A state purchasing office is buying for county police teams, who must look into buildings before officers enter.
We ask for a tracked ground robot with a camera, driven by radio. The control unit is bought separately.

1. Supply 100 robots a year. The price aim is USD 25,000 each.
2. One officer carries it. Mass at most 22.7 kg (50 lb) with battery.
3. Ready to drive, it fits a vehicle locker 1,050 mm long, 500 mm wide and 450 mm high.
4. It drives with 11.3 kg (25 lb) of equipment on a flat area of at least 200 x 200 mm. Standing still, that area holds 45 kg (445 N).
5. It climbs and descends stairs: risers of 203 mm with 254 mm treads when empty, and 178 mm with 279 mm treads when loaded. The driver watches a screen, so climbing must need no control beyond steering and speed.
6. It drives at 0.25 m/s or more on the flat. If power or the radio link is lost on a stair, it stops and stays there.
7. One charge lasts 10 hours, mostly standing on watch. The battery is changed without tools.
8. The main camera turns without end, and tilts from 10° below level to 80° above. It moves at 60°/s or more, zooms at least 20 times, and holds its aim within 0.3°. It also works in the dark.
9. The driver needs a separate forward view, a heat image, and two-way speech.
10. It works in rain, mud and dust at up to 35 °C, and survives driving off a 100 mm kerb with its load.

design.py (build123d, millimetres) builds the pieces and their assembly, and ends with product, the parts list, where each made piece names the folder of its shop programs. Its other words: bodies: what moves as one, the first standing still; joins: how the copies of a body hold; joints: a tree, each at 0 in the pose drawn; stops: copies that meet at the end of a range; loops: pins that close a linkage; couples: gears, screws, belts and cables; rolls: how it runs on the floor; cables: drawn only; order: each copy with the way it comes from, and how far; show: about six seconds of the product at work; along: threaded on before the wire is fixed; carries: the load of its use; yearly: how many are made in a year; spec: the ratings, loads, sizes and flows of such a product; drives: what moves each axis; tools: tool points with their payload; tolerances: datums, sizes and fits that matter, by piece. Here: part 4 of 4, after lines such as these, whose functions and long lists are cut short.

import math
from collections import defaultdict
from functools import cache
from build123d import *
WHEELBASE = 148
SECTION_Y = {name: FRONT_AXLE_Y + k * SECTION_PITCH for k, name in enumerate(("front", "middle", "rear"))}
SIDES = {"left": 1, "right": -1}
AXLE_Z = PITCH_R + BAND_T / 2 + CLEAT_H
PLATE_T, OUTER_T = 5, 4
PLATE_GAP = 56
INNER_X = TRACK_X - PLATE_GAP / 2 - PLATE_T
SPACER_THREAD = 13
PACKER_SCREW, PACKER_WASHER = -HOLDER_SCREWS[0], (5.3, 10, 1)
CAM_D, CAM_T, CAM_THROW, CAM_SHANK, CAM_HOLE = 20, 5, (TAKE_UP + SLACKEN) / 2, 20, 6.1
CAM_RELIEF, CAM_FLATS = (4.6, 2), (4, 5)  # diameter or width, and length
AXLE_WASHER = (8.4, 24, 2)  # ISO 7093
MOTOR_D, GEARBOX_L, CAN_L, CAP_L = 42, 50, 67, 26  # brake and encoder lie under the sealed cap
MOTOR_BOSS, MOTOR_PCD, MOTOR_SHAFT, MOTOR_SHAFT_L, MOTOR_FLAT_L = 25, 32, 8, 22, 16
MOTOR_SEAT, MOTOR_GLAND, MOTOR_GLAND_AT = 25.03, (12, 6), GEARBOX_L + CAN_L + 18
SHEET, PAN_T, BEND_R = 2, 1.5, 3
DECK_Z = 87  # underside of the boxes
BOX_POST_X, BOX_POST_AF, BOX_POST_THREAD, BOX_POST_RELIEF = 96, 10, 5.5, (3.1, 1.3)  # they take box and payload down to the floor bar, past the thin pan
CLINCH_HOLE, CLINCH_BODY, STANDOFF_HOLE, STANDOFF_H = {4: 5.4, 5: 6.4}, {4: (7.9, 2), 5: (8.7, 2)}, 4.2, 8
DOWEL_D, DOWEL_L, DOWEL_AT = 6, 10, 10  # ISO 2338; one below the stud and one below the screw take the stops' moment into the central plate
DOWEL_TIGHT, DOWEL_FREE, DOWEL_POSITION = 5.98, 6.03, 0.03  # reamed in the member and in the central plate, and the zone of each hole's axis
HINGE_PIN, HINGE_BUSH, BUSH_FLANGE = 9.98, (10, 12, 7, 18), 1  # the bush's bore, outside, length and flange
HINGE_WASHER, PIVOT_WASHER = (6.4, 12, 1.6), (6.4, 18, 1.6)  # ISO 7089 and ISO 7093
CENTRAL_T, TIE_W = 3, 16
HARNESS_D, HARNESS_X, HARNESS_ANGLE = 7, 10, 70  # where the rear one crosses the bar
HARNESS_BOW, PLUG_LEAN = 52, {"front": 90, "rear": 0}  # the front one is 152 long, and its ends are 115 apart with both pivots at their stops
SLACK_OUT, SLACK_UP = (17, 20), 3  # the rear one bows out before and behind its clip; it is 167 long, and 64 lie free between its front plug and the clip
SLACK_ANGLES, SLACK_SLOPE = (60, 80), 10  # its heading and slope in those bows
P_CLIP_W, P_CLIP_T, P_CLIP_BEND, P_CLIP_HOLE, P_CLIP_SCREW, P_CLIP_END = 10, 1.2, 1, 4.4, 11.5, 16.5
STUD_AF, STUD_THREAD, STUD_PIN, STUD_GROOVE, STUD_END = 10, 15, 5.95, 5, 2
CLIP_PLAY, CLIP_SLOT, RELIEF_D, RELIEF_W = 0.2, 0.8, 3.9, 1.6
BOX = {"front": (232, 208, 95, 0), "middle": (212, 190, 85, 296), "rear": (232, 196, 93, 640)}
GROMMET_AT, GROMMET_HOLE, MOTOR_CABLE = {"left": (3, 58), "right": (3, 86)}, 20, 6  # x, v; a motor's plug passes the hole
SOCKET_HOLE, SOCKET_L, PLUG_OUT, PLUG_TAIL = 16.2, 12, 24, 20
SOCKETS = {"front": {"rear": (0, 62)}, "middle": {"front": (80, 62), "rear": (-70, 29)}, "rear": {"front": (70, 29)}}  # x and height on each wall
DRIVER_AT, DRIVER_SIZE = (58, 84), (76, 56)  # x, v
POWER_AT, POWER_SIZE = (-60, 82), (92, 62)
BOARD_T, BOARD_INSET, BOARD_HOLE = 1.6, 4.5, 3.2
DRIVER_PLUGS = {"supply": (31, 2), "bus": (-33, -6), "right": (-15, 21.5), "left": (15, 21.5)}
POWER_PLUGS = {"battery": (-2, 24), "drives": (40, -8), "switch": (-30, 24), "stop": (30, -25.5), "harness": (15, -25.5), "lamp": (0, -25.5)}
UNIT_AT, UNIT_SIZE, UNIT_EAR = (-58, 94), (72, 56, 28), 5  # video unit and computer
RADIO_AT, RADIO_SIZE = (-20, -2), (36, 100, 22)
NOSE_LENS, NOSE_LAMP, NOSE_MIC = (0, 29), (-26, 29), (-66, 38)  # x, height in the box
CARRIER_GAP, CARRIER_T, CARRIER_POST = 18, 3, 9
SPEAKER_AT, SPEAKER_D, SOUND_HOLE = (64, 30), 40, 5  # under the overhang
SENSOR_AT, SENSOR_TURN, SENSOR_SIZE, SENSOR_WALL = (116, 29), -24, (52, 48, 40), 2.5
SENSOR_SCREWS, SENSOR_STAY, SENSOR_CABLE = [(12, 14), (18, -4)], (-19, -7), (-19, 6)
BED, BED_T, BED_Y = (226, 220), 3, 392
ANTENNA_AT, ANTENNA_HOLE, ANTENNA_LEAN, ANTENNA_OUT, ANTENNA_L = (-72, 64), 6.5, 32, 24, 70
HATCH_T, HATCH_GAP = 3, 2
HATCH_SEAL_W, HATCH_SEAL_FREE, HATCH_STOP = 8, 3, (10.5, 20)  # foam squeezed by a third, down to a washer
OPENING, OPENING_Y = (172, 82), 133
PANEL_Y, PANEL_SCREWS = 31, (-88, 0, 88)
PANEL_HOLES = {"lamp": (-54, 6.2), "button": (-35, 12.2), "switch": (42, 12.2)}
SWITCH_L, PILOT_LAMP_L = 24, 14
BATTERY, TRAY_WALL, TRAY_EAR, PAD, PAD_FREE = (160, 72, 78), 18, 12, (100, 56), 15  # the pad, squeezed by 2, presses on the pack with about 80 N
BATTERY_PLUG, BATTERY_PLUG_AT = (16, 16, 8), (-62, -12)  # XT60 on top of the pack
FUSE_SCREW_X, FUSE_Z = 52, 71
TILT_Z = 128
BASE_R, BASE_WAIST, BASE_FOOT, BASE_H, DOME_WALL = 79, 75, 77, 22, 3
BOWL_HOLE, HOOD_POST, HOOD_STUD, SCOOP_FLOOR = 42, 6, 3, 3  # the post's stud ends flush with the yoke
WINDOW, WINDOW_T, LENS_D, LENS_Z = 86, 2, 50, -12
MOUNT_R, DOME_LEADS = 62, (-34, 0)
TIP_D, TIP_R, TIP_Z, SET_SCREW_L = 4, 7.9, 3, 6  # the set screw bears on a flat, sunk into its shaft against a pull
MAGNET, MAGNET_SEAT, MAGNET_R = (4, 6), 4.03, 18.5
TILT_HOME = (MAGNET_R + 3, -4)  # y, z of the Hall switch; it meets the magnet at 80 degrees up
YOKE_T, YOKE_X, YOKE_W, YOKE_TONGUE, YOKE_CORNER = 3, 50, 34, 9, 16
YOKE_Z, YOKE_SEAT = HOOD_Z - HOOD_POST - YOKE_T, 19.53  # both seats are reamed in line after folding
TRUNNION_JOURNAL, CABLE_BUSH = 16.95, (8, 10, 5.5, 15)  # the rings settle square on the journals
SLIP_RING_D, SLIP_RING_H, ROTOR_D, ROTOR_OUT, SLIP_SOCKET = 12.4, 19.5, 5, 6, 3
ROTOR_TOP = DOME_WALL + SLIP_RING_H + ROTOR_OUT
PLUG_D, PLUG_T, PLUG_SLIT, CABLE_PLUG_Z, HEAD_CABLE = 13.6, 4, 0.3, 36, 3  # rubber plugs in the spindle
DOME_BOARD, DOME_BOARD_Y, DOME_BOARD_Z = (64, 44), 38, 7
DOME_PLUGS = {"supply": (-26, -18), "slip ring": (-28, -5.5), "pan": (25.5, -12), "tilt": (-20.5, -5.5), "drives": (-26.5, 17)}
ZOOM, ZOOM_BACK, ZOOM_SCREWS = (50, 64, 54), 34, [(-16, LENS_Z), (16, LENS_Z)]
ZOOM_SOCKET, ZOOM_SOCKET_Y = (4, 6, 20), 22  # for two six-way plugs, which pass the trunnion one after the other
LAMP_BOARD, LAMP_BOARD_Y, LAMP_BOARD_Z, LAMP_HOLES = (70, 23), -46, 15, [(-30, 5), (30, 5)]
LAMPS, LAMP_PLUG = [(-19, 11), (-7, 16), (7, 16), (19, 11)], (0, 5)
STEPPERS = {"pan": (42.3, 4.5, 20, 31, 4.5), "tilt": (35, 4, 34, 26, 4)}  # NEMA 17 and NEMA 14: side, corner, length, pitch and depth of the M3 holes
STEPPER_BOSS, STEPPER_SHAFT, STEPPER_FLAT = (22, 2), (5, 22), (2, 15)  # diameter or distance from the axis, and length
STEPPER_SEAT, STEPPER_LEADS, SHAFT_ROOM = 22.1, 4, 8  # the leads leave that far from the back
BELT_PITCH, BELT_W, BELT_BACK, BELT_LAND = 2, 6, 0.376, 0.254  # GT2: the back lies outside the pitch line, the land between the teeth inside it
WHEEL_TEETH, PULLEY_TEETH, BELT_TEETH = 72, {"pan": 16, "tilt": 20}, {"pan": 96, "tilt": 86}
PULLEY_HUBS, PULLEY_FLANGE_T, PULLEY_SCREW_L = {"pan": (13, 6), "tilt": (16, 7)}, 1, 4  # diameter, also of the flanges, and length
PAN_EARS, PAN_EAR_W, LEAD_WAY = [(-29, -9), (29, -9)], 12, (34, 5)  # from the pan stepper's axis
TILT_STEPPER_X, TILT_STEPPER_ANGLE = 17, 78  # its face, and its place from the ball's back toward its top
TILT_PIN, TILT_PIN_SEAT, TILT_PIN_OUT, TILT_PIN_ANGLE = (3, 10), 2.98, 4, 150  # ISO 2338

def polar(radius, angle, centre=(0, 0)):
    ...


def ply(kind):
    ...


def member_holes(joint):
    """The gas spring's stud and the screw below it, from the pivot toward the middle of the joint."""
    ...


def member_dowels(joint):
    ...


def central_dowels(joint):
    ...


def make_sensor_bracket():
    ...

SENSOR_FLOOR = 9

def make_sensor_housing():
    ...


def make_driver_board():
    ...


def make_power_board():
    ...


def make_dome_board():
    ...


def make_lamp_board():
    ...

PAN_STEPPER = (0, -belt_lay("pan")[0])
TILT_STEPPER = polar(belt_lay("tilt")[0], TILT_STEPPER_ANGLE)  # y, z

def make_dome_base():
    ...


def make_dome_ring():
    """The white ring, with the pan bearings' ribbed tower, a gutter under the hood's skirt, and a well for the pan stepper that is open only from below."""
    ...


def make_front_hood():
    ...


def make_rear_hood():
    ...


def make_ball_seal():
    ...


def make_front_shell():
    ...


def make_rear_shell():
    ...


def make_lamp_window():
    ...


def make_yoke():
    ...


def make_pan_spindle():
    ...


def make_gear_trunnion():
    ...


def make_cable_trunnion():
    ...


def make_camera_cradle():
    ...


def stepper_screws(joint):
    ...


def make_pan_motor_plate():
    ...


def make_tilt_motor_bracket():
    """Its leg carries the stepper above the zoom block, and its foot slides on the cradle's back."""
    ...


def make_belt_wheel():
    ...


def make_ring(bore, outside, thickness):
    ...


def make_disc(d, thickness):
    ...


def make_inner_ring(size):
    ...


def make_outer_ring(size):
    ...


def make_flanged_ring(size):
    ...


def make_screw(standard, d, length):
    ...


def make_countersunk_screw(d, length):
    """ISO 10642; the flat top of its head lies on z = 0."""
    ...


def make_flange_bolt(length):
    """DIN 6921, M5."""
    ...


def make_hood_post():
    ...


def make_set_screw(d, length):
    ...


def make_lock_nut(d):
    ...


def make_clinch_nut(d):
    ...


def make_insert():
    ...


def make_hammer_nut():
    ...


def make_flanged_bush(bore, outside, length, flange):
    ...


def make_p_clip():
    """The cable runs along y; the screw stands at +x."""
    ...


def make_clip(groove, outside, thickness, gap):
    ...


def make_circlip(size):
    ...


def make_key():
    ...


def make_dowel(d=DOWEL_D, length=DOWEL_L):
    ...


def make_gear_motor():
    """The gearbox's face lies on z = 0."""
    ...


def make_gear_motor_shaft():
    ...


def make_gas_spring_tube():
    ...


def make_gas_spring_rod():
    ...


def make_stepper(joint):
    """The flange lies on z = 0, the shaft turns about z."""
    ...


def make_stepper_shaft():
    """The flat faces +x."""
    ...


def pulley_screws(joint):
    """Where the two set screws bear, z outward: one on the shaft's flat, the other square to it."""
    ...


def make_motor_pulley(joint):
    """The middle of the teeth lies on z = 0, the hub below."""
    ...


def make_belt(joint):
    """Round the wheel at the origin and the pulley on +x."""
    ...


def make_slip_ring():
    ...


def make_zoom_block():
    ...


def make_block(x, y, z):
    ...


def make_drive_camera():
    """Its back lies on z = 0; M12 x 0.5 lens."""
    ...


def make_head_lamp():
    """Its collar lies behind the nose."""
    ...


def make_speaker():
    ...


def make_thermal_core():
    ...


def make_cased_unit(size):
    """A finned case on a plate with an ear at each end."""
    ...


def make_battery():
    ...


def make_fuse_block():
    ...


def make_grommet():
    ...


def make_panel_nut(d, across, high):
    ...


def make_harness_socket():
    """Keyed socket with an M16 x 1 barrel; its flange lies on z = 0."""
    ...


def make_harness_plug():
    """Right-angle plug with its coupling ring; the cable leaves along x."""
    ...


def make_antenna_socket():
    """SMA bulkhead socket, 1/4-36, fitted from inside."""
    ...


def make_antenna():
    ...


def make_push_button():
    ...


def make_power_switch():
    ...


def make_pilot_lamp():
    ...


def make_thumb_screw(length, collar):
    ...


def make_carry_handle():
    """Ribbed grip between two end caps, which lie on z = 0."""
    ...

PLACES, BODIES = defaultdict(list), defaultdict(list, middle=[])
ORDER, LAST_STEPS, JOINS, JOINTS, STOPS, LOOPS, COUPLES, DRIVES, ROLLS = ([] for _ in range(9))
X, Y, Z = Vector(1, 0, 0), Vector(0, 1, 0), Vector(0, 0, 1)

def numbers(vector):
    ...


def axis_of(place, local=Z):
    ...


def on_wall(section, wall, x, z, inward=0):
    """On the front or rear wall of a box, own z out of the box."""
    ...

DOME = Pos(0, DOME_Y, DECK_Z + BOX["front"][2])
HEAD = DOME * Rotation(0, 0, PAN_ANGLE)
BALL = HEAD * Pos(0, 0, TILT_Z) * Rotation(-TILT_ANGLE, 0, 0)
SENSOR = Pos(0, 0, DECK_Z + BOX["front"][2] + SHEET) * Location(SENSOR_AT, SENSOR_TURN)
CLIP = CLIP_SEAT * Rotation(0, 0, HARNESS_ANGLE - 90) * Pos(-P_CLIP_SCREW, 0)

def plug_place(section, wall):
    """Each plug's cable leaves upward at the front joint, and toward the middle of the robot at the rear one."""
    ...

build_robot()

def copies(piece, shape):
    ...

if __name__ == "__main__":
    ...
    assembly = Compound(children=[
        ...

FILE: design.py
        *copies("Sensor bracket", make_sensor_bracket()),  # Sensor bracket
        *copies("Sensor housing", make_sensor_housing()),  # Sensor housing
        *copies("Driver board", make_driver_board()),  # Driver board
        *copies("Power board", make_power_board()),  # Power board
        *copies("Dome board", make_dome_board()),  # Dome board
        *copies("Lamp board", make_lamp_board()),  # Lamp board
        *copies("Dome base", make_dome_base()),  # Dome base
        *copies("Dome ring", make_dome_ring()),  # Dome ring
        *copies("Front hood", make_front_hood()),  # Front hood
        *copies("Rear hood", make_rear_hood()),  # Rear hood
        *copies("Front shell", make_front_shell()),  # Front shell
        *copies("Rear shell", make_rear_shell()),  # Rear shell
        *copies("Lamp window", make_lamp_window()),  # Lamp window
        *copies("Yoke", make_yoke()),  # Yoke
        *copies("Camera cradle", make_camera_cradle()),  # Camera cradle
        *copies("Pan spindle", make_pan_spindle()),  # Pan spindle
        *copies("Gear trunnion", make_gear_trunnion()),  # Gear trunnion
        *copies("Cable trunnion", make_cable_trunnion()),  # Cable trunnion
        *copies("Belt wheel", make_belt_wheel()),  # Belt wheel
        *copies("Pan motor plate", make_pan_motor_plate()),  # Pan motor plate
        *copies("Tilt motor bracket", make_tilt_motor_bracket()),  # Tilt motor bracket
        *copies("Gear motor", make_gear_motor()),  # Gear motor
        *copies("Gear motor shaft", make_gear_motor_shaft()),  # Gear motor shaft
        *copies("Front spring tube", make_gas_spring_tube()),  # Front spring tube
        *copies("Front spring rod", make_gas_spring_rod()),  # Front spring rod
        *copies("Rear spring tube", make_gas_spring_tube()),  # Rear spring tube
        *copies("Rear spring rod", make_gas_spring_rod()),  # Rear spring rod
        *copies("Front ply", ply("front")),  # Front ply
        *copies("Short ply", ply("short")),  # Short ply
        *copies("Pan stepper", make_stepper("pan")),  # Pan stepper
        *copies("Pan stepper shaft", make_stepper_shaft()),  # Pan stepper shaft
        *copies("Pan pulley", make_motor_pulley("pan")),  # Pan pulley
        *copies("Pan belt", make_belt("pan")),  # Pan belt
        *copies("Tilt stepper", make_stepper("tilt")),  # Tilt stepper
        *copies("Tilt stepper shaft", make_stepper_shaft()),  # Tilt stepper shaft
        *copies("Tilt pulley", make_motor_pulley("tilt")),  # Tilt pulley
        *copies("Tilt belt", make_belt("tilt")),  # Tilt belt
        *copies("Slip ring", make_slip_ring()),  # Slip ring
        *copies("Slip ring rotor", make_disc(ROTOR_D, ROTOR_OUT + 10)),  # Slip ring rotor
        *copies("Bearing 6001 inner ring", make_inner_ring("6001")),  # Bearing 6001 inner ring
        *copies("Bearing 6001 outer ring", make_outer_ring("6001")),  # Bearing 6001 outer ring
        *copies("Bearing 6801 inner ring", make_inner_ring("6801")),  # Bearing 6801 inner ring
        *copies("Bearing 6801 outer ring", make_flanged_ring("6801")),  # Bearing 6801 outer ring
        *copies("Bearing 6802 inner ring", make_inner_ring("6802")),  # Bearing 6802 inner ring
        *copies("Bearing 6802 outer ring", make_outer_ring("6802")),  # Bearing 6802 outer ring
        *copies("Bearing 6803 inner ring", make_inner_ring("6803")),  # Bearing 6803 inner ring
        *copies("Bearing 6803 outer ring", make_outer_ring("6803")),  # Bearing 6803 outer ring
        *copies("Zoom block", make_zoom_block()),  # Zoom block
        *copies("Ball seal", make_ball_seal()),  # Ball seal
        *copies("Hood post", make_hood_post()),  # Hood post
        *copies("Lens glass", make_disc(LENS_D - 4, WINDOW_T)),  # Lens glass
        *copies("Sensor window", make_block(SENSOR_SIZE[0] - 3.4, SENSOR_SIZE[2] - 3.4, 1)),  # Sensor window
        *copies("Home sensor", make_block(10, 8, 3)),  # Home sensor
        *copies("Drive camera", make_drive_camera()),  # Drive camera
        *copies("Head lamp", make_head_lamp()),  # Head lamp
        *copies("Microphone", make_disc(6, 2.7)),  # Microphone
        *copies("Speaker", make_speaker()),  # Speaker
        *copies("Thermal core", make_thermal_core()),  # Thermal core
        *copies("Video unit", make_cased_unit(UNIT_SIZE)),  # Video unit
        *copies("Computer", make_cased_unit(UNIT_SIZE)),  # Computer
        *copies("Radio", make_cased_unit(RADIO_SIZE)),  # Radio
        *copies("Battery", make_battery()),  # Battery
        *copies("Fuse block", make_fuse_block()),  # Fuse block
        *copies("Power switch", make_power_switch()),  # Power switch
        *copies("Stop button", make_push_button()),  # Stop button
        *copies("Switch nut", make_panel_nut(12, 14, 2.5)),  # Switch nut
        *copies("Pilot lamp", make_pilot_lamp()),  # Pilot lamp
        *copies("Lamp nut", make_panel_nut(6, 8, 2)),  # Lamp nut
        *copies("Harness socket", make_harness_socket()),  # Harness socket
        *copies("Socket nut", make_panel_nut(16, 19, 3)),  # Socket nut
        *copies("Harness plug", make_harness_plug()),  # Harness plug
        *copies("Antenna socket", make_antenna_socket()),  # Antenna socket
        *copies("Antenna nut", make_panel_nut(6.35, 8, 2)),  # Antenna nut
        *copies("Antenna", make_antenna()),  # Antenna
        *copies("Carry handle", make_carry_handle()),  # Carry handle
        *copies("Grommet", make_grommet()),  # Grommet
        *copies("Hatch knob", make_thumb_screw(20, 6)),  # Hatch knob
        *copies("Hatch screw", make_screw("ISO4762", 4, 6)),  # Hatch screw
        *copies("Pivot screw", make_screw("ISO7380", 6, 25)),  # Pivot screw
        *copies("Stop screw", make_screw("ISO7380", 6, 12)),  # Stop screw
        *copies("Harness clip", make_p_clip()),  # Harness clip
        *copies("Stop bush", make_flanged_bush(*HINGE_BUSH)),  # Stop bush
        *copies("Pivot bush", make_flanged_bush(*HINGE_BUSH)),  # Pivot bush
        *copies("Cable bush", make_flanged_bush(*CABLE_BUSH)),  # Cable bush
        *copies("Pivot washer", make_ring(*PIVOT_WASHER)),  # Pivot washer
        *copies("Hammer nut", make_hammer_nut()),  # Hammer nut
        *copies("Key", make_key()),  # Key
        *copies("Dowel", make_dowel()),  # Dowel
        *copies("Tilt stop pin", make_dowel(*TILT_PIN)),  # Tilt stop pin
        *copies("Circlip 16", make_circlip(16)),  # Circlip 16
        *copies("Circlip 12", make_circlip(12)),  # Circlip 12
        *copies("E-clip", make_clip(STUD_GROOVE, 11, 0.7, 4.1)),  # E-clip
        *copies("Magnet", make_disc(*MAGNET)),  # Magnet
        *copies("Clinch nut M4", make_clinch_nut(4)),  # Clinch nut M4
        *copies("Clinch nut M5", make_clinch_nut(5)),  # Clinch nut M5
        *copies("Standoff", make_ring(3, STANDOFF_HOLE, STANDOFF_H)),  # Standoff
        *copies("Insert", make_insert()),  # Insert
        *copies("Hatch stop", make_ring(*HATCH_STOP, HATCH_GAP)),  # Hatch stop
        *copies("Washer M4", make_ring(4.3, 9, 0.8)),  # Washer M4
        *copies("Washer M5", make_ring(*PACKER_WASHER)),  # Washer M5
        *copies("Washer M6", make_ring(*HINGE_WASHER)),  # Washer M6
        *copies("Axle washer", make_ring(*AXLE_WASHER)),  # Axle washer
        *copies("Lock nut M5", make_lock_nut(5)),  # Lock nut M5
        *copies("Lock nut M6", make_lock_nut(6)),  # Lock nut M6
        *copies("Lock nut M8", make_lock_nut(8)),  # Lock nut M8
        *copies("Set screw M3", make_set_screw(3, SET_SCREW_L)),  # Set screw M3
        *copies("Pulley screw", make_set_screw(3, PULLEY_SCREW_L)),  # Pulley screw
        *copies("Motor screw", make_screw("ISO4762", 4, 20)),  # Motor screw
        *copies("Camera screw", make_screw("ISO4762", 2, 6)),  # Camera screw
        *copies("Dome screw", make_screw("ISO4762", 4, 30)),  # Dome screw
        *copies("Bar screw", make_screw("ISO7380", 5, 16)),  # Bar screw
        *copies("Front axle bolt", make_screw("ISO7380", 8, 90)),  # Front axle bolt
        *copies("Axle bolt", make_screw("ISO7380", 8, 75)),  # Axle bolt
        *copies("Cover screw", make_screw("ISO4017", 4, 6)),  # Cover screw
        *copies("Upper axle bolt", make_screw("ISO4017", 8, 60)),  # Upper axle bolt
        *copies("Arm bolt", make_screw("ISO4017", 6, 55)),  # Arm bolt
        *copies("Sensor screw", make_screw("ISO4017", 4, 8)),  # Sensor screw
        *copies("Flange bolt M5x10", make_flange_bolt(10)),  # Flange bolt M5x10
        *copies("Flange bolt M5x16", make_flange_bolt(16)),  # Flange bolt M5x16
        *copies("Hexagon bolt M5x16", make_screw("ISO4017", 5, 16)),  # Hexagon bolt M5x16
        *copies("Button screw M3x5", make_screw("ISO7380", 3, 5)),  # Button screw M3x5
        *copies("Button screw M3x6", make_screw("ISO7380", 3, 6)),  # Button screw M3x6
        *copies("Button screw M3x8", make_screw("ISO7380", 3, 8)),  # Button screw M3x8
        *copies("Button screw M4x6", make_screw("ISO7380", 4, 6)),  # Button screw M4x6
        *copies("Button screw M4x8", make_screw("ISO7380", 4, 8)),  # Button screw M4x8
        *copies("Button screw M4x12", make_screw("ISO7380", 4, 12)),  # Button screw M4x12
        *copies("Button screw M5x8", make_screw("ISO7380", 5, 8)),  # Button screw M5x8
        *copies("Button screw M5x10", make_screw("ISO7380", 5, 10)),  # Button screw M5x10
        *copies("Button screw M5x12", make_screw("ISO7380", 5, 12)),  # Button screw M5x12
        *copies("Countersunk screw M5x8", make_countersunk_screw(5, 8)),  # Countersunk screw M5x8
        *copies("Tapping screw 8", make_screw("TAPPING", 2.9, 8)),  # Tapping screw 8
        *copies("Tapping screw 9.5", make_screw("TAPPING", 2.9, 9.5)),  # Tapping screw 9.5
        *copies("Tapping screw 13", make_screw("TAPPING", 2.9, 13)),  # Tapping screw 13
    ])


# ---------------------------------------------------------------- the product

PLATE_ALLOY, SHEET_ALLOY, PROFILE_ALLOY = "aluminium 6061-T6", "aluminium 5052-H32", "aluminium 6063-T6"
STAINLESS, ACETAL = "stainless steel 303", "acetal (POM)"
GEAR_MOTOR = "42 mm planetary gear motor 100:1, 24 V 2.8 A, 60 rpm, 5 N m, IP65, with encoder, spring-applied brake and a fixed eight-core lead with plug"
FLANGED_BEARING = "flanged ball bearing F6801-2RS, 12 x 21 x 5, flange 23 x 1.1"
PLAIN_BUSH = "flanged plain bush 10 x 12 x 7, flange 18, plastic"
# Sleeves and turned necks take less than their threads' table torque. Tighten the axles' nuts to 10 N m, the cams' to 3, the spring studs to 2 and the box posts to 0.8.
# The springs press the outer wheels down with about 3.3 N m in front and 0.7 N m behind, which leaves 17 N on the rear idlers.
FRONT_SPRING, REAR_SPRING = (f"gas spring with eyes 6/15, stroke 45, length 155, {newtons} N" for newtons in (60, 10))
PAN_MOTOR = "hybrid stepper motor NEMA 17, 20 long, 1.8 degrees a step, 0.14 N m holding, 1 A and 3.5 ohm a phase, D shaft 5"
TILT_MOTOR = "hybrid stepper motor NEMA 14, 34 long, 1.8 degrees a step, 0.18 N m holding, 0.8 A and 6.8 ohm a phase, D shaft 5"
SLIP_RING = "capsule slip ring without flange, 12.4 x 19.5, 12 ways, 2 A"
COARSE = {2: 0.4, 3: 0.5, 4: 0.7, 5: 0.8, 6: 1}


def made(name, material, finish, **more):
    return {"folder": name.lower().replace(" ", "_"), "material": material, "finish": finish, **more}


def dowel_holes(places, d, thickness):
    return {"features": [{"at": numbers((x, y + d / 2, thickness / 2)), "position": DOWEL_POSITION} for x, y in places]}


def unit(name, material, finish, grams, **more):
    return {"bought": name, "material": material, "finish": finish, "grams": grams, **more}


def thread(d, start, end, male=False, pitch=None):
    return {"male": male, "d": d, "pitch": pitch or COARSE[d], "from": numbers(start), "to": numbers(end)}


def bought_stepper(joint, name, grams):
    return unit(name, "aluminium and laminated steel", "black paint", grams, threads=[thread(3, (*at, 0), (*at, -STEPPERS[joint][4])) for at in stepper_screws(joint)])


def bought_pulley(joint, grams):
    tapped = [thread(3, *[Z * tip.position.Z + axis_of(tip) * d / 2 for d in (STEPPER_SHAFT[0], PULLEY_HUBS[joint][0])]) for tip in pulley_screws(joint)]
    return unit(f"flanged GT2 motor pulley, {PULLEY_TEETH[joint]} teeth, for a belt 6 wide, bore 5, hub tapped 2 x M3", "aluminium 6061", "aluminium", grams, threads=tapped)


def bought_belt(joint, grams):
    return unit(f"timing belt GT2, round-tooth 2 mm, 6 wide, endless, {BELT_TEETH[joint] * BELT_PITCH} long, {BELT_TEETH[joint]} teeth", "rubber", "black rubber", grams, flexible=True)


def cable(d, corners, bodies, finish="black rubber"):
    """A cable along straight runs between its corners, each corner bent to 3.5 diameters. bodies: one name, or one for each corner."""
    corners = [Vector(corner) for corner in corners]
    bodies = [bodies] * len(corners) if isinstance(bodies, str) else bodies
    ways = [(b - a).normalized() for a, b in zip(corners, corners[1:])]
    points = [(bodies[0], corners[0], ways[0])]
    for body, corner, before, after in zip(bodies[1:], corners[1:], ways, ways[1:]):
        reach = 3.5 * d * math.tan(math.radians(before.get_angle(after)) / 2)
        points += [(body, corner - before * reach, before), (body, corner + after * reach, after)]
    points.append((bodies[-1], corners[-1], ways[-1]))
    return {"d": d, "finish": finish, "through": [[body, numbers(at), numbers(way)] for body, at, way in points]}


def on(place, *points):
    return [(place * Pos(*point)).position for point in points]


def board_plug(section, centre, plug, height):
    """The last two corners of a cable that comes down onto a board's plug."""
    return on(Pos(centre[0] + plug[0], SECTION_Y[section] + centre[1] + plug[1]), (0, 0, height), (0, 0, DECK_Z + STANDOFF_H + BOARD_T))


def driver_plug(section, name, height):
    return board_plug(section, DRIVER_AT, DRIVER_PLUGS[name], height)


def power_plug(name, height):
    return board_plug("rear", POWER_AT, POWER_PLUGS[name], height)[::-1]


def socket_pins(section, wall, x, z, run):
    """The first two corners of a cable that leaves a harness socket inside its box."""
    return on(on_wall(section, wall, *SOCKETS[section][wall]), (x, z, -SOCKET_L), (x, z, -SOCKET_L - run))


def unit_port(section, x, height, run):
    """The first two corners of a cable that leaves the video unit or the computer: forward, or backward if run is positive."""
    face = math.copysign(UNIT_SIZE[1] / 2, run)
    return on(Pos(UNIT_AT[0], SECTION_Y[section] + UNIT_AT[1], DECK_Z), (x, face, height), (x, face + run, height))


def motor_cable(section, hand):
    """From the motor's gland forward, and up through the floor to its plug on the driver board."""
    side, y0, (x, v) = SIDES[hand], SECTION_Y[section], GROMMET_AT[hand]
    gland, top = Vector(side * (INNER_X - MOTOR_GLAND_AT), y0 + WHEELBASE - MOTOR_D / 2 - MOTOR_GLAND[1], AXLE_Z), 134
    return cable(MOTOR_CABLE, [gland, gland - Y * 8, (x, y0 + v, AXLE_Z), (x, y0 + v, top), *driver_plug(section, hand, top)], section)

def harness(first, second, joint):
    """From plug to plug: in front in a free bow that nothing holds, behind in a slack S through the clip on the connector's bar."""
    plugs = [plug_place(*wall) for wall in ((first, "rear"), (second, "front"))]
    start, end = (on(plug, (PLUG_TAIL, 0, PLUG_OUT))[0] for plug in plugs)
    if joint == "front":
        between = [((start + end) / 2 + Z * HARNESS_BOW, (end - start).normalized())]
    else:
        mouths = on(CLIP, *[(0, side * P_CLIP_W / 2, P_CLIP_T + HARNESS_D / 2) for side in (-1, 1)])
        bows = [(tail + mouth) / 2 + axis_of(plug, X) * out + Z * SLACK_UP for tail, mouth, plug, out in zip((start, end), mouths, plugs, SLACK_OUT)]
        rising, falling = (axis_of(Rotation(0, 0, angle) * Rotation(0, side * SLACK_SLOPE, 0), X) for side, angle in zip((-1, 1), SLACK_ANGLES))
        between = [(bows[0], rising), *[(mouth, axis_of(CLIP, Y)) for mouth in mouths], (bows[1], falling)]
    points = [(first, start, axis_of(plugs[0], X)), *[(joint + " connector", at, way) for at, way in between], (second, end, -axis_of(plugs[1], X))]
    return {"d": HARNESS_D, "finish": "black rubber", "through": [[body, numbers(at), numbers(way)] for body, at, way in points]}


def rear_cables():
    wall, top = on_wall("rear", "front", 0, FUSE_Z, SHEET), Pos(0, BOX["rear"][3] + PANEL_Y, DECK_Z + BOX["rear"][2])
    switch = lambda name, body, drop: on(top * Pos(PANEL_HOLES[name][0]), (0, 0, -body - drop), (0, 0, -body))
    battery = power_plug("battery", DECK_Z + 2 * SHEET + BATTERY[2] + BATTERY_PLUG[2] / 2)
    return [
        cable(5, [*battery, (battery[1].X, BOX["rear"][3] + OPENING_Y + BATTERY_PLUG_AT[1] - BATTERY_PLUG[1] / 2, battery[1].Z)], "rear", "red plastic"),
        cable(5, [*power_plug("drives", 122), *on(wall, (-22, -36, -5), (-22, -8, -5))], "rear", "red plastic"),
        cable(4, [*on(wall, (11, -8, -4), (11, -28, -4)), *driver_plug("rear", "supply", 130)], "rear", "red plastic"),
        cable(4, [*on(wall, (22, -5.5, -8), (22, -5.5, -40)), *socket_pins("rear", "front", 0, 3, 30)[::-1]], "rear", "red plastic"),
        cable(3, [*power_plug("harness", 114), *socket_pins("rear", "front", -3, -2, 14)[::-1]], "rear"),
        cable(2.5, [*socket_pins("rear", "front", 3, -2, 22), *driver_plug("rear", "bus", 120)], "rear"),
        cable(3, [*power_plug("switch", 138), *switch("switch", SWITCH_L, 18)], "rear", "red plastic"),
        cable(2, [*power_plug("stop", 128), *switch("button", SWITCH_L, 12)], "rear"),
        cable(2, [*power_plug("lamp", 128), *switch("lamp", PILOT_LAMP_L, 16)], "rear"),
    ]


def middle_cables():
    radio = Pos(RADIO_AT[0], SECTION_Y["middle"] + RADIO_AT[1] + RADIO_SIZE[0] / 2, DECK_Z)
    through, data, twelve = socket_pins("middle", "rear", 1, 3, 15), unit_port("middle", 13, 13, -10)[0], socket_pins("middle", "rear", 4.5, 0, 20)
    return [
        cable(4, [*socket_pins("middle", "rear", -3, 0, 15), *driver_plug("middle", "supply", 156)], "middle", "red plastic"),
        cable(4, [*through, through[1] + Z * 32, *socket_pins("middle", "front", 1, 2, 26)[::-1]], "middle", "red plastic"),
        cable(3, [socket_pins("middle", "rear", 2, -3.5, 1)[0], unit_port("middle", -14, 25.5, 1)[0]], "middle"),
        cable(2.5, [*unit_port("middle", 30, 18, -14), *driver_plug("middle", "bus", 122)], "middle"),
        cable(3, [*unit_port("middle", 22, 21, -24), *socket_pins("middle", "front", -2, -3, 26)[::-1]], "middle"),
        cable(2.5, [*twelve, twelve[1] + Z * 20, *on(radio, (-33, 42, 49), (-33, 16, 13), (-33, 0, 13))], "middle", "red plastic"),  # 12 V to the radio
        cable(3, [data, (data.X, radio.position.Y, data.Z)], "middle"),
        cable(2.5, [*on(radio, (-42, 0, 17), (-42, 14, 17)), *on(on_wall("middle", "front", *ANTENNA_AT), (0, 0, -60), (0, 0, -12))], "middle"),
    ]


def front_cables():
    nose = lambda at, depth: on(on_wall("front", "front", *at, SHEET), (0, 0, -50), (0, 0, -depth))
    thermal = on(SENSOR * Pos(*SENSOR_CABLE), (0, 0, -35), (0, 0, SENSOR_FLOOR + 10), (8.5, -1, SENSOR_FLOOR + 10))
    return [
        cable(4, [*socket_pins("front", "rear", -2, 2.5, 18), *driver_plug("front", "supply", 142)], "front", "red plastic"),
        cable(3.5, [*socket_pins("front", "rear", 3, -1, 18), *unit_port("front", -15, 19, 16)[::-1]], "front"),
        cable(2.5, [*socket_pins("front", "rear", -2, -3, 13), *driver_plug("front", "bus", 136)], "front"),
        cable(2, [*unit_port("front", 26, 21, -30), *nose(NOSE_LENS, CARRIER_GAP)], "front"),
        cable(2, [*unit_port("front", 20, 21, -30), *nose(NOSE_LAMP, 14)], "front"),
        cable(1.5, [*unit_port("front", -8, 21, -30), *nose(NOSE_MIC, 2.7)], "front"),
        cable(1.5, [*unit_port("front", 32, 11, -20), *on(Pos(*SPEAKER_AT, DECK_Z + SHEET), (0, 0, 22), (0, 0, 5.5))], "front"),
        cable(2, [*unit_port("front", 14, 21, -36), *thermal], "front"),
    ]


def dome_cables():
    level, high = DOME_BOARD_Z + BOARD_T + 1.5, BASE_H - 2.5
    plug = lambda name, *runs: on(DOME * Pos(0, DOME_BOARD_Y) * Pos(*DOME_PLUGS[name], level), (0, 0, 0), *runs)
    upright = lambda name: on(DOME * Pos(0, DOME_BOARD_Y) * Pos(*DOME_PLUGS[name]), (0, 0, DOME_BOARD_Z + BOARD_T), (0, 0, high))
    way_down = lambda x, y, top, z: on(DOME * Pos(*DOME_LEADS), (x, y, top), (x, y, z))
    pan_z, pan_x = BASE_H + SHEET + STEPPERS["pan"][2] - STEPPER_LEADS, LEAD_WAY[0] - 2
    pan = on(DOME * Pos(*PAN_STEPPER), (pan_x, 0, level), (pan_x, 0, pan_z), (STEPPERS["pan"][0] / 2, 0, pan_z))
    block, tilt_x, tilt_y = LENS_Z + ZOOM[2] / 2, TILT_STEPPER_X - STEPPERS["tilt"][2] + STEPPER_LEADS, TILT_STEPPER[0] - STEPPERS["tilt"][0] / 2
    outside, lamps, socket = -YOKE_X - 15, LAMP_BOARD_Z + LAMP_PLUG[1], -(ZOOM[0] + ZOOM_SOCKET[0]) / 2
    head = on(HEAD, (0, 0, ROTOR_TOP), (0, 0, YOKE_Z + 4.7), (-22, 14, YOKE_Z + 4.7), (-YOKE_X, 26, YOKE_Z + 11), (outside, 0, YOKE_Z + 25), (outside, 0, TILT_Z))
    return [
        cable(3, [*plug("supply", (0, -8, 0)), *way_down(1.8, -1.8, level, -40), *unit_port("front", 2, 21, -14)[::-1]], "front"),
        cable(3, [*plug("slip ring", (-18, 0, 0)), *way_down(-1.8, -1.8, level, -20), *on(DOME, (-1.5, -1.8, -20), (-1.5, -1.8, DOME_WALL))], "front"),
        cable(3, [*upright("tilt"), *way_down(1.8, 1.8, high, -20), *on(DOME, (-1.5, 1.8, -20), (-1.5, 1.8, DOME_WALL))], "front"),
        cable(3, [*upright("drives"), *way_down(-1.8, 1.8, high, -28), *socket_pins("front", "rear", 2, 3, 24)[::-1]], "front", "red plastic"),
        cable(2, [*on(DOME, (2, 0, DOME_WALL), (2, 0, -36)), *unit_port("front", 8, 21, -14)[::-1]], "front"),
        cable(3, [*plug("pan", (22, 0, 0)), *pan], "front"),
        cable(HEAD_CABLE, [*head, *on(BALL, (socket, 0, 0), (socket, ZOOM_SOCKET_Y - ZOOM_SOCKET[1] / 2, 0))], ["hood"] * len(head) + ["ball"] * 2),
        *[cable(1.2, on(BALL, (x, -22, block), (x, -22, lamps), (x, LAMP_BOARD_Y + BOARD_T, lamps)), "ball", finish) for x, finish in ((-1, "black plastic"), (1, "red plastic"))],
        cable(3, on(BALL, (tilt_x, tilt_y, TILT_STEPPER[1]), (tilt_x, tilt_y - 16, TILT_STEPPER[1]), (socket - 8, tilt_y - 14, block + 1), (socket, ZOOM_SOCKET_Y - ZOOM_SOCKET[1] / 2, 7)), "ball"),
        cable(1, on(BALL, (21, 18, block), (21, 18, block + 7), (26.5, TILT_HOME[0] + 2, block + 7), (26.5, TILT_HOME[0] + 2, 0)), "ball"),
    ]


# Supply rails and what hangs on them
#   25.2 V (29.4 V when full), 30 A: battery, 30 A main fuse on the power board.
#   Drive rail, 25.2 V, 27 A at peak: through the relay; then the fuse block, 10 A to each section.
#     Each section's driver board has two H-bridges of 60 V MOSFETs (25 and 15 milliohm: 0.7 W a bridge at the 4.2 A limit), two current shunts, four encoder inputs and the brakes' switch.
#     One eight-core lead goes to each gear motor, its encoder and its brake (24 V 0.15 A; it holds 6 N m at the sprocket, and a loaded stair asks 2.3).
#     ENABLE is 12 V that the computer's RUN line switches and the stop button breaks. It holds the relay, and through both harnesses it lets bridges and brake coils be on.
#     Stop, power off, a blown fuse or a lost RUN line opens the bridges, and the springs shut the brakes.
#     The dome board takes 0.8 A of the front section's share, by its own lead from the harness socket and a 2 A fuse. Its two choppers (65 V, 3 A) drive the pan stepper (1 A a phase)
#     and, by the slip ring, the tilt stepper (0.8 A a phase), at half current when they stand; it reads both Hall switches, and homes on them whenever the rail comes on.
#     The pan can turn without end, and its stepper stands in a closed well: its chopper stays at half current, and goes up to 1 A only as the load asks.
#   12 V, 3 A: power switch, converter on the power board. ENABLE, pilot lamp, radio, video unit, and through that the head lamp, the zoom block and the lamp board, which the dome board switches.
#     The slip ring's twelve ways of 2 A: 12 V, ground, RS-485 for zoom and focus (2), video (2), tilt phases (4), tilt home, lamps. The last three branch off at the zoom block.
#     The video unit feeds 5 V to the drive camera and the thermal core, and has the inputs and the amplifier for microphone and speaker.
#   5 V, 3 A: converter on the power board, for the computer. RS-485 runs from the computer through both harnesses to the three drivers, the dome board and the zoom block.
CABLES = [
    *rear_cables(),
    *middle_cables(),
    *front_cables(),
    *dome_cables(),
    *[motor_cable(section, hand) for section in SECTION_Y for hand in SIDES],
    harness("front", "middle", "front"),
    harness("middle", "rear", "rear"),
]

product = {
    "name": "Three-section tracked scout robot with camera dome",
    "yearly": 100,
    "pieces": {
        "Front track": made("Front track", "rubber NR", "#77746e rubber"),  # tread compound of 55 Shore A, friction 0.7 or more on dry, smooth stairs
        "Short track": made("Short track", "rubber NR", "#77746e rubber"),
        "Sprocket": made("Sprocket", ACETAL, "black plastic"),
        "Idler wheel": made("Idler wheel", ACETAL, "black plastic"),
        "Short sleeve": made("Short sleeve", PLATE_ALLOY, "aluminium"),
        "Long sleeve": made("Long sleeve", PLATE_ALLOY, "aluminium"),
        "Drive shaft": made("Drive shaft", STAINLESS, "stainless steel"),
        "Bearing housing": made("Bearing housing", PLATE_ALLOY, "aluminium"),
        "Inner plate": made("Inner plate", PLATE_ALLOY, "aluminium"),
        "Outer plate": made("Outer plate", PLATE_ALLOY, "black paint"),
        "Slide rail": made("Slide rail", ACETAL, "light grey plastic"),
        "Tension cam": made("Tension cam", STAINLESS, "stainless steel", threads=[thread(6, (0, 0, -CAM_RELIEF[1]), (0, 0, -CAM_SHANK), True)]),
        "Square spacer": made("Square spacer", PLATE_ALLOY, "aluminium", threads=[thread(5, (0, 0, way * PLATE_GAP / 2), (0, 0, way * (PLATE_GAP / 2 - SPACER_THREAD))) for way in (-1, 1)]),
        "Idler holder": made("Idler holder", PLATE_ALLOY, "aluminium"),
        "Arm packer": made("Arm packer", PLATE_ALLOY, "aluminium"),
        "Wheel arm": made("Wheel arm", PLATE_ALLOY, "#2a2a2c paint"),
        "Arm spacer": made("Arm spacer", PLATE_ALLOY, "aluminium"),
        "Cross bar": made("Cross bar", PROFILE_ALLOY, "aluminium"),
        "Connector bar": made("Connector bar", PROFILE_ALLOY, "aluminium"),
        "Belly pan": made("Belly pan", SHEET_ALLOY, "#1e2022 paint"),
        "Box post": made("Box post", PLATE_ALLOY, "aluminium", threads=[thread(4, (0, 0, -BOX_POST_RELIEF[1]), (0, 0, -BOX_POST_THREAD), True)]),
        "Front member": made("Front member", PLATE_ALLOY, "black paint", threads=[thread(5, (*at, 0), (*at, PLATE_T)) for at in member_holes("front")]),
        "Front central plate": made("Front central plate", PLATE_ALLOY, "black paint"),
        "Rear member": made("Rear member", PLATE_ALLOY, "black paint", threads=[thread(5, (*at, 0), (*at, PLATE_T)) for at in member_holes("rear")]),
        "Rear central plate": made("Rear central plate", PLATE_ALLOY, "black paint"),
        "Pivot pin": made("Pivot pin", STAINLESS, "stainless steel"),
        "Stop pin": made("Stop pin", STAINLESS, "stainless steel"),
        "Lower stud": made("Lower stud", STAINLESS, "stainless steel", threads=[thread(5, (0, 0, -RELIEF_W), (0, 0, -STUD_THREAD), True)]),
        "Upper stud": made("Upper stud", STAINLESS, "stainless steel", threads=[thread(5, (0, 0, -RELIEF_W), (0, 0, -STUD_THREAD), True)]),
        "Corner seal": made("Corner seal", "rubber EPDM", "black rubber"),
        "Rotor plug": made("Rotor plug", "rubber EPDM", "black rubber"),
        "Cable plug": made("Cable plug", "rubber EPDM", "black rubber"),
        "Front tub": made("Front tub", SHEET_ALLOY, "#1e2022 paint"),
        "Front cover": made("Front cover", SHEET_ALLOY, "#1e2022 paint"),
        "Middle tub": made("Middle tub", SHEET_ALLOY, "#1e2022 paint"),
        "Middle cover": made("Middle cover", SHEET_ALLOY, "#1e2022 paint"),
        "Rear tub": made("Rear tub", SHEET_ALLOY, "#1e2022 paint"),
        "Rear cover": made("Rear cover", SHEET_ALLOY, "#1e2022 paint"),
        "Wide gasket": made("Wide gasket", "foam", "black foam"),
        "Narrow gasket": made("Narrow gasket", "foam", "black foam"),
        "Lens gasket": made("Lens gasket", "foam", "black foam"),
        "Dome gasket": made("Dome gasket", "foam", "black foam"),
        "Payload bed": made("Payload bed", SHEET_ALLOY, "#1e2022 paint"),
        "Hatch": made("Hatch", SHEET_ALLOY, "#1e2022 paint"),
        "Hatch gasket": made("Hatch gasket", "foam", "black foam"),
        "Switch plate": made("Switch plate", SHEET_ALLOY, "aluminium"),
        "Battery tray": made("Battery tray", SHEET_ALLOY, "aluminium"),
        "Battery pad": made("Battery pad", "foam", "black foam"),
        "Nose carrier": made("Nose carrier", "PA12", "black plastic"),
        "Sensor bracket": made("Sensor bracket", SHEET_ALLOY, "#1e2022 paint"),
        "Sensor housing": made("Sensor housing", "PA12", "black plastic"),
        "Driver board": made("Driver board", "FR4", "green"),
        "Power board": made("Power board", "FR4", "green"),
        "Dome board": made("Dome board", "FR4", "green"),
        "Lamp board": made("Lamp board", "FR4", "red"),
        "Dome base": made("Dome base", "PA12", "#2a2a2c plastic"),
        "Dome ring": made("Dome ring", "PA12", "white plastic"),
        "Front hood": made("Front hood", "PA12", "#26262a plastic"),
        "Rear hood": made("Rear hood", "PA12", "#26262a plastic"),
        "Front shell": made("Front shell", "PA12", "#26262a plastic"),
        "Rear shell": made("Rear shell", "PA12", "#26262a plastic"),
        "Lamp window": made("Lamp window", "acrylic", "#140c0a plastic"),
        "Yoke": made("Yoke", SHEET_ALLOY, "aluminium"),
        "Camera cradle": made("Camera cradle", SHEET_ALLOY, "aluminium"),
        "Pan spindle": made("Pan spindle", PLATE_ALLOY, "aluminium"),
        "Gear trunnion": made("Gear trunnion", PLATE_ALLOY, "aluminium"),
        "Cable trunnion": made("Cable trunnion", PLATE_ALLOY, "aluminium"),
        "Belt wheel": made("Belt wheel", PLATE_ALLOY, "aluminium"),
        "Pan motor plate": made("Pan motor plate", SHEET_ALLOY, "aluminium"),
        "Tilt motor bracket": made("Tilt motor bracket", SHEET_ALLOY, "aluminium"),
        "Gear motor": unit(GEAR_MOTOR, "steel and zinc", "zinc steel", 750, threads=[thread(4, (*polar(MOTOR_PCD / 2, a), 0), (*polar(MOTOR_PCD / 2, a), -8)) for a in range(45, 360, 90)]),
        "Gear motor shaft": unit(GEAR_MOTOR, "steel C45", "steel", 12),
        "Front spring tube": unit(FRONT_SPRING, "mild steel S235", "black paint", 47),
        "Front spring rod": unit(FRONT_SPRING, "steel C45", "chrome", 24),
        "Rear spring tube": unit(REAR_SPRING, "mild steel S235", "black paint", 47),
        "Rear spring rod": unit(REAR_SPRING, "steel C45", "chrome", 24),
        "Front ply": unit("endless dipped polyester cord sleeve, 51 x 0.8, 896 long", "polyester fabric", "#55534e rubber", 42),
        "Short ply": unit("endless dipped polyester cord sleeve, 51 x 0.8, 597 long", "polyester fabric", "#55534e rubber", 28),
        "Pan stepper": bought_stepper("pan", PAN_MOTOR, 126.3),
        "Pan stepper shaft": unit(PAN_MOTOR, STAINLESS, "steel", 3.8),
        "Pan pulley": bought_pulley("pan", 3.3),
        "Pan belt": bought_belt("pan", 1.4),
        "Tilt stepper": bought_stepper("tilt", TILT_MOTOR, 166.4),
        "Tilt stepper shaft": unit(TILT_MOTOR, STAINLESS, "steel", 3.8),
        "Tilt pulley": bought_pulley("tilt", 6),
        "Tilt belt": bought_belt("tilt", 1.3),
        "Slip ring": unit(SLIP_RING, "ABS", "black plastic", 10),
        "Slip ring rotor": unit(SLIP_RING, "ABS", "black plastic", 2),
        "Bearing 6001 inner ring": {"bought": "BEARING 6001"},
        "Bearing 6001 outer ring": {"bought": "BEARING 6001"},
        "Bearing 6801 inner ring": unit(FLANGED_BEARING, "bearing steel 100Cr6", "steel", 2),
        "Bearing 6801 outer ring": unit(FLANGED_BEARING, "bearing steel 100Cr6", "steel", 5),
        "Bearing 6802 inner ring": {"bought": "BEARING 6802"},
        "Bearing 6802 outer ring": {"bought": "BEARING 6802"},
        "Bearing 6803 inner ring": {"bought": "BEARING 6803"},
        "Bearing 6803 outer ring": {"bought": "BEARING 6803"},
        "Zoom block": unit("zoom camera block 25x with RS-485 control of zoom and focus, 12 V 4 W", "aluminium and glass", "black paint", 260, threads=[thread(3, (x, ZOOM_BACK, z), (x, ZOOM_BACK - 6, z)) for x, z in ZOOM_SCREWS]),
        "Ball seal": unit("closed-cell silicone sponge cord 1.5 x 1.5", "foam", "black foam", 0.5),
        "Hood post": unit("male-female hexagon standoff M3 x 6 + 3, 5.5 across flats, brass", "brass", "brass", 1.3, threads=[thread(3, (0, 0, 0), (0, 0, -HOOD_STUD), True), thread(3, (0, 0, HOOD_POST), (0, 0, HOOD_POST - 4.5))]),
        "Lens glass": unit("coated glass window 46 x 2", "glass", "clear", 8),
        "Sensor window": unit("silicon infrared window 48.6 x 36.6 x 1, black carbon coat", "glass", "black", 4),
        "Home sensor": unit("Hall switch module 12 V, open collector", "FR4", "red", 1),
        "Drive camera": unit("wide-angle camera module 5 V 1 W, M12 lens", "aluminium and glass", "black plastic", 22, threads=[thread(2, (x, 0, 0), (x, 0, 5)) for x in (-9, 9)]),
        "Head lamp": unit("white LED lamp 12 V 1 W, 12 mm", "aluminium and acrylic", "#e8e8e0 plastic", 6),
        "Microphone": unit("electret microphone 6 x 2.7 with membrane", "aluminium", "black", 0.3),
        "Speaker": unit("splash-proof mylar loudspeaker 40 mm, 8 ohm, 1 W", "zinc steel", "zinc steel", 11),
        "Thermal core": unit("thermal camera core 320 x 256, 5 V 0.5 W", "aluminium and germanium", "dark grey paint", 24),
        "Video unit": unit("three-channel video server with two-way audio, 12 V 4 W", "aluminium", "aluminium", 150),
        "Computer": unit("fanless computer with inertial sensor and RS-485, 5 V 4 W", "aluminium", "aluminium", 160),
        "Radio": unit("encrypted digital radio with 2 W booster, 12 V 8 W", "aluminium", "dark grey paint", 130),
        "Battery": unit("lithium battery pack 7S3P 25.2 V 15 Ah, 30 A, with protection board, thermistor, XT60 socket and lifting strap", "lithium cells", "blue plastic", 1650),
        "Fuse block": unit("four-way blade fuse block 32 V, with three 10 A fuses and a spare", "PA6", "black plastic", 45, threads=[thread(4, (way * FUSE_SCREW_X, 0, 0), (way * FUSE_SCREW_X, 0, 8)) for way in (-1, 1)]),
        "Power switch": unit("sealed toggle switch 12 mm, on-off, 30 V 6 A", "nickel brass", "chrome", 22, threads=[thread(12, (0, 0, 0), (0, 0, -14), True, 0.75)]),
        "Stop button": unit("sealed latching push switch 12 mm, normally closed, 30 V 2 A", "stainless steel", "stainless steel", 12, threads=[thread(12, (0, 0, 0), (0, 0, -14), True, 0.75)]),
        "Switch nut": unit("panel nut M12 x 0.75", "nickel brass", "chrome", 1.5, threads=[thread(12, (0, 0, 0), (0, 0, 2.5), False, 0.75)]),
        "Pilot lamp": unit("green LED panel lamp 6 mm, 12 V 0.1 W", "nickel brass", "green plastic", 2, threads=[thread(6, (0, 0, 0), (0, 0, -14), True, 0.5)]),
        "Lamp nut": unit("panel nut M6 x 0.5", "nickel brass", "chrome", 0.5, threads=[thread(6, (0, 0, 0), (0, 0, 2), False, 0.5)]),
        "Harness socket": unit("keyed circular panel socket M16, 4 x 10 A and 8 x 3 A, IP67", "nickel brass", "dark grey plastic", 12, threads=[thread(16, (0, 0, 0), (0, 0, -8), True, 1), thread(15, (0, 0, 10), (0, 0, 2), True, 1)]),  # sold with a sealing ring under its flange, like the switches and the lamp; the rings are left off
        "Socket nut": unit("panel nut M16 x 1", "nickel brass", "chrome", 3, threads=[thread(16, (0, 0, 0), (0, 0, 3), False, 1)]),
        "Harness plug": unit("keyed circular right-angle plug M16, 4 x 10 A and 8 x 3 A, IP67", "PA6", "black plastic", 18, threads=[thread(15, (0, 0, 3), (0, 0, 10), False, 1)]),
        "Antenna socket": unit("SMA bulkhead socket 50 ohm", "brass", "brass", 4, threads=[thread(6.35, (0, 0, 10), (0, 0, -SHEET), True, 0.706)]),
        "Antenna nut": unit("SMA panel nut 1/4-36", "brass", "brass", 0.5, threads=[thread(6.35, (0, 0, 0), (0, 0, 2), False, 0.706)]),
        "Antenna": unit("right-angle stub antenna 2.4 GHz, SMA", "TPE", "black plastic", 10, threads=[thread(6.35, (0, 0, 4), (0, 0, 10), False, 0.706)]),
        "Carry handle": unit("ribbed case handle with steel core and end caps, holes 152 apart", "PVC on steel", "#2c2c2e plastic", 95),
        "Grommet": unit("slit sealing grommet for a 20 mm hole and a 6 mm cable, 2 mm panel", "rubber", "black rubber", 2.3, flexible=True),
        "Hatch knob": unit("knurled thumb screw M4 x 20, with collar, head 16 x 9.5", "stainless steel 303", "blackened steel", 9.3, threads=[thread(4, (0, 0, 0), (0, 0, -20), True)]),
        "Hatch screw": {"bought": "ISO4762 M4x6"},
        "Pivot screw": {"bought": "ISO7380 M6x25", "finish": "zinc steel"},
        "Stop screw": {"bought": "ISO7380 M6x12", "finish": "zinc steel"},
        "Harness clip": unit("nylon P-clip 7 mm, 10 wide, M4, black", "PA6", "black plastic", 0.7, flexible=True),
        "Stop bush": unit(PLAIN_BUSH, "PA6", "dark grey plastic", 0.56),
        "Pivot bush": unit(PLAIN_BUSH, "PA6", "dark grey plastic", 0.56),
        "Cable bush": unit("flanged plain bush 8 x 10 x 5.5, flange 15, plastic", "PA6", "dark grey plastic", 0.4),
        "Pivot washer": unit("large or penny washer ISO7093 M6, 18 x 1.6, zinc steel", "mild steel", "zinc steel", 2.8),
        "Hammer nut": unit("hammer nut for profile 20, slot 6, M4, steel", "mild steel", "zinc steel", 1.2, threads=[thread(4, (0, 0, 1.3), (0, 0, -3.1))]),
        "Key": unit("parallel key DIN6885 A 5 x 5 x 22, steel C45", "steel C45", "bright steel", 4.1),
        "Circlip 16": unit("shaft circlip DIN 471 16 x 1, groove 15.2 x 1.1", "spring steel", "blackened spring steel", 0.756, flexible=True),
        "Circlip 12": unit("shaft circlip DIN 471 12 x 1, groove 11.5 x 1.1", "spring steel", "blackened spring steel", 0.5, flexible=True),
        "E-clip": {"bought": "DIN6799 5"},
        "Dowel": {"bought": f"ISO2338 {DOWEL_D}x{DOWEL_L}"},
        "Tilt stop pin": {"bought": "ISO2338 3x10"},
        "Magnet": {"bought": "MAGNET 4x6"},
        "Clinch nut M4": {"bought": "CLINCH M4"},
        "Clinch nut M5": {"bought": "CLINCH M5"},
        "Standoff": {"bought": "STANDOFF M3x8"},
        "Insert": {"bought": "INSERT M4x6"},
        "Hatch stop": {"bought": "ISO7089 M10"},
        "Washer M4": {"bought": "ISO7089 M4"},
        "Washer M5": {"bought": "ISO7089 M5"},
        "Washer M6": {"bought": "ISO7089 M6"},
        "Axle washer": unit("large or penny washer ISO7093 M8, 24 x 2, zinc steel", "mild steel", "yellow zinc steel", 6.2),
        "Lock nut M5": {"bought": "ISO7040 M5"},
        "Lock nut M6": {"bought": "ISO7040 M6"},
        "Lock nut M8": {"bought": "ISO7040 M8"},
        "Set screw M3": {"bought": "ISO4026 M3x6"},
        "Pulley screw": {"bought": "ISO4026 M3x4"},
        "Motor screw": {"bought": "ISO4762 M4x20"},
        "Camera screw": {"bought": "ISO4762 M2x6"},
        "Dome screw": {"bought": "ISO4762 M4x30"},
        "Bar screw": {"bought": "ISO7380 M5x16", "finish": "zinc steel"},
        "Front axle bolt": {"bought": "ISO7380 M8x90", "finish": "zinc steel"},
        "Axle bolt": {"bought": "ISO7380 M8x75", "finish": "zinc steel"},
        "Cover screw": {"bought": "ISO4017 M4x6"},
        "Upper axle bolt": {"bought": "ISO4017 M8x60"},
        "Arm bolt": {"bought": "ISO4017 M6x55"},
        "Sensor screw": {"bought": "ISO4017 M4x8"},
        "Flange bolt M5x10": unit("hex flange bolt M5 x 10, class 8.8, zinc plated, DIN 6921", "steel, class 8.8", "zinc steel", 4.2, threads=[thread(5, (0, 0, -1.6), (0, 0, -10), True)]),
        "Flange bolt M5x16": unit("hex flange bolt M5 x 16, class 8.8, zinc plated, DIN 6921", "steel, class 8.8", "zinc steel", 4.9, threads=[thread(5, (0, 0, -1.6), (0, 0, -16), True)]),
        "Hexagon bolt M5x16": {"bought": "ISO4017 M5x16"},
        "Button screw M3x5": {"bought": "ISO7380 M3x5"},
        "Button screw M3x6": {"bought": "ISO7380 M3x6"},
        "Button screw M3x8": {"bought": "ISO7380 M3x8"},
        "Button screw M4x6": {"bought": "ISO7380 M4x6"},
        "Button screw M4x8": {"bought": "ISO7380 M4x8"},
        "Button screw M4x12": {"bought": "ISO7380 M4x12"},
        "Button screw M5x8": {"bought": "ISO7380 M5x8", "finish": "zinc steel"},
        "Button screw M5x10": {"bought": "ISO7380 M5x10", "finish": "zinc steel"},
        "Button screw M5x12": {"bought": "ISO7380 M5x12", "finish": "zinc steel"},
        "Countersunk screw M5x8": unit("countersunk socket screw M5 x 8, class 8.8, zinc plated, ISO 10642", "steel, class 8.8", "zinc steel", 1.8, threads=[thread(5, (0, 0, -3.9), (0, 0, -8), True)]),
        "Tapping screw 8": {"bought": "TAPPING 2.9x8"},
        "Tapping screw 9.5": {"bought": "TAPPING 2.9x9.5"},
        "Tapping screw 13": {"bought": "TAPPING 2.9x13"},
    },
    "bodies": dict(BODIES),
    "joins": JOINS,
    "joints": JOINTS,
    "stops": STOPS,
    "loops": LOOPS,
    "couples": COUPLES,
    "drives": DRIVES,
    "rolls": {"along": [0, -1, 0], "wheels": ROLLS},
    "tools": [{"on": "Payload bed-1", "at": [0, BED_Y, DECK_Z + BOX["middle"][2] + BED_T], "payload_kg": 11.3}],
    "carries": [{"on": ["Payload bed-1"], "newtons": 445}],
    "tolerances": {
        "Front member": dowel_holes(member_dowels("front"), DOWEL_TIGHT, PLATE_T),
        "Front central plate": dowel_holes(central_dowels("front"), DOWEL_FREE, CENTRAL_T),
        "Rear member": dowel_holes(member_dowels("rear"), DOWEL_TIGHT, PLATE_T),
        "Rear central plate": dowel_holes(central_dowels("rear"), DOWEL_FREE, CENTRAL_T),
    },
    "cables": CABLES,
    "order": ORDER,
    "show": [
        {"move": {"roll": 250, "pan": -60}, "seconds": 1.5},
        {"move": {"front connector": 12, "front section": 12, "tilt": 45, "pan": 60}, "seconds": 1.5},
        {"move": {"front connector": 0, "front section": 0, "rear connector": 12, "rear section": 12, "tilt": -15, "pan": 180}, "seconds": 1.5},
        {"move": {"rear connector": 0, "rear section": 0, "tilt": 0, "pan": 0, "roll": 0}, "seconds": 1.5},
    ],
    "spec": {"size": [432, 914, None], "grams": 22700, "volts": 25.2, "run_hours": 10},
}
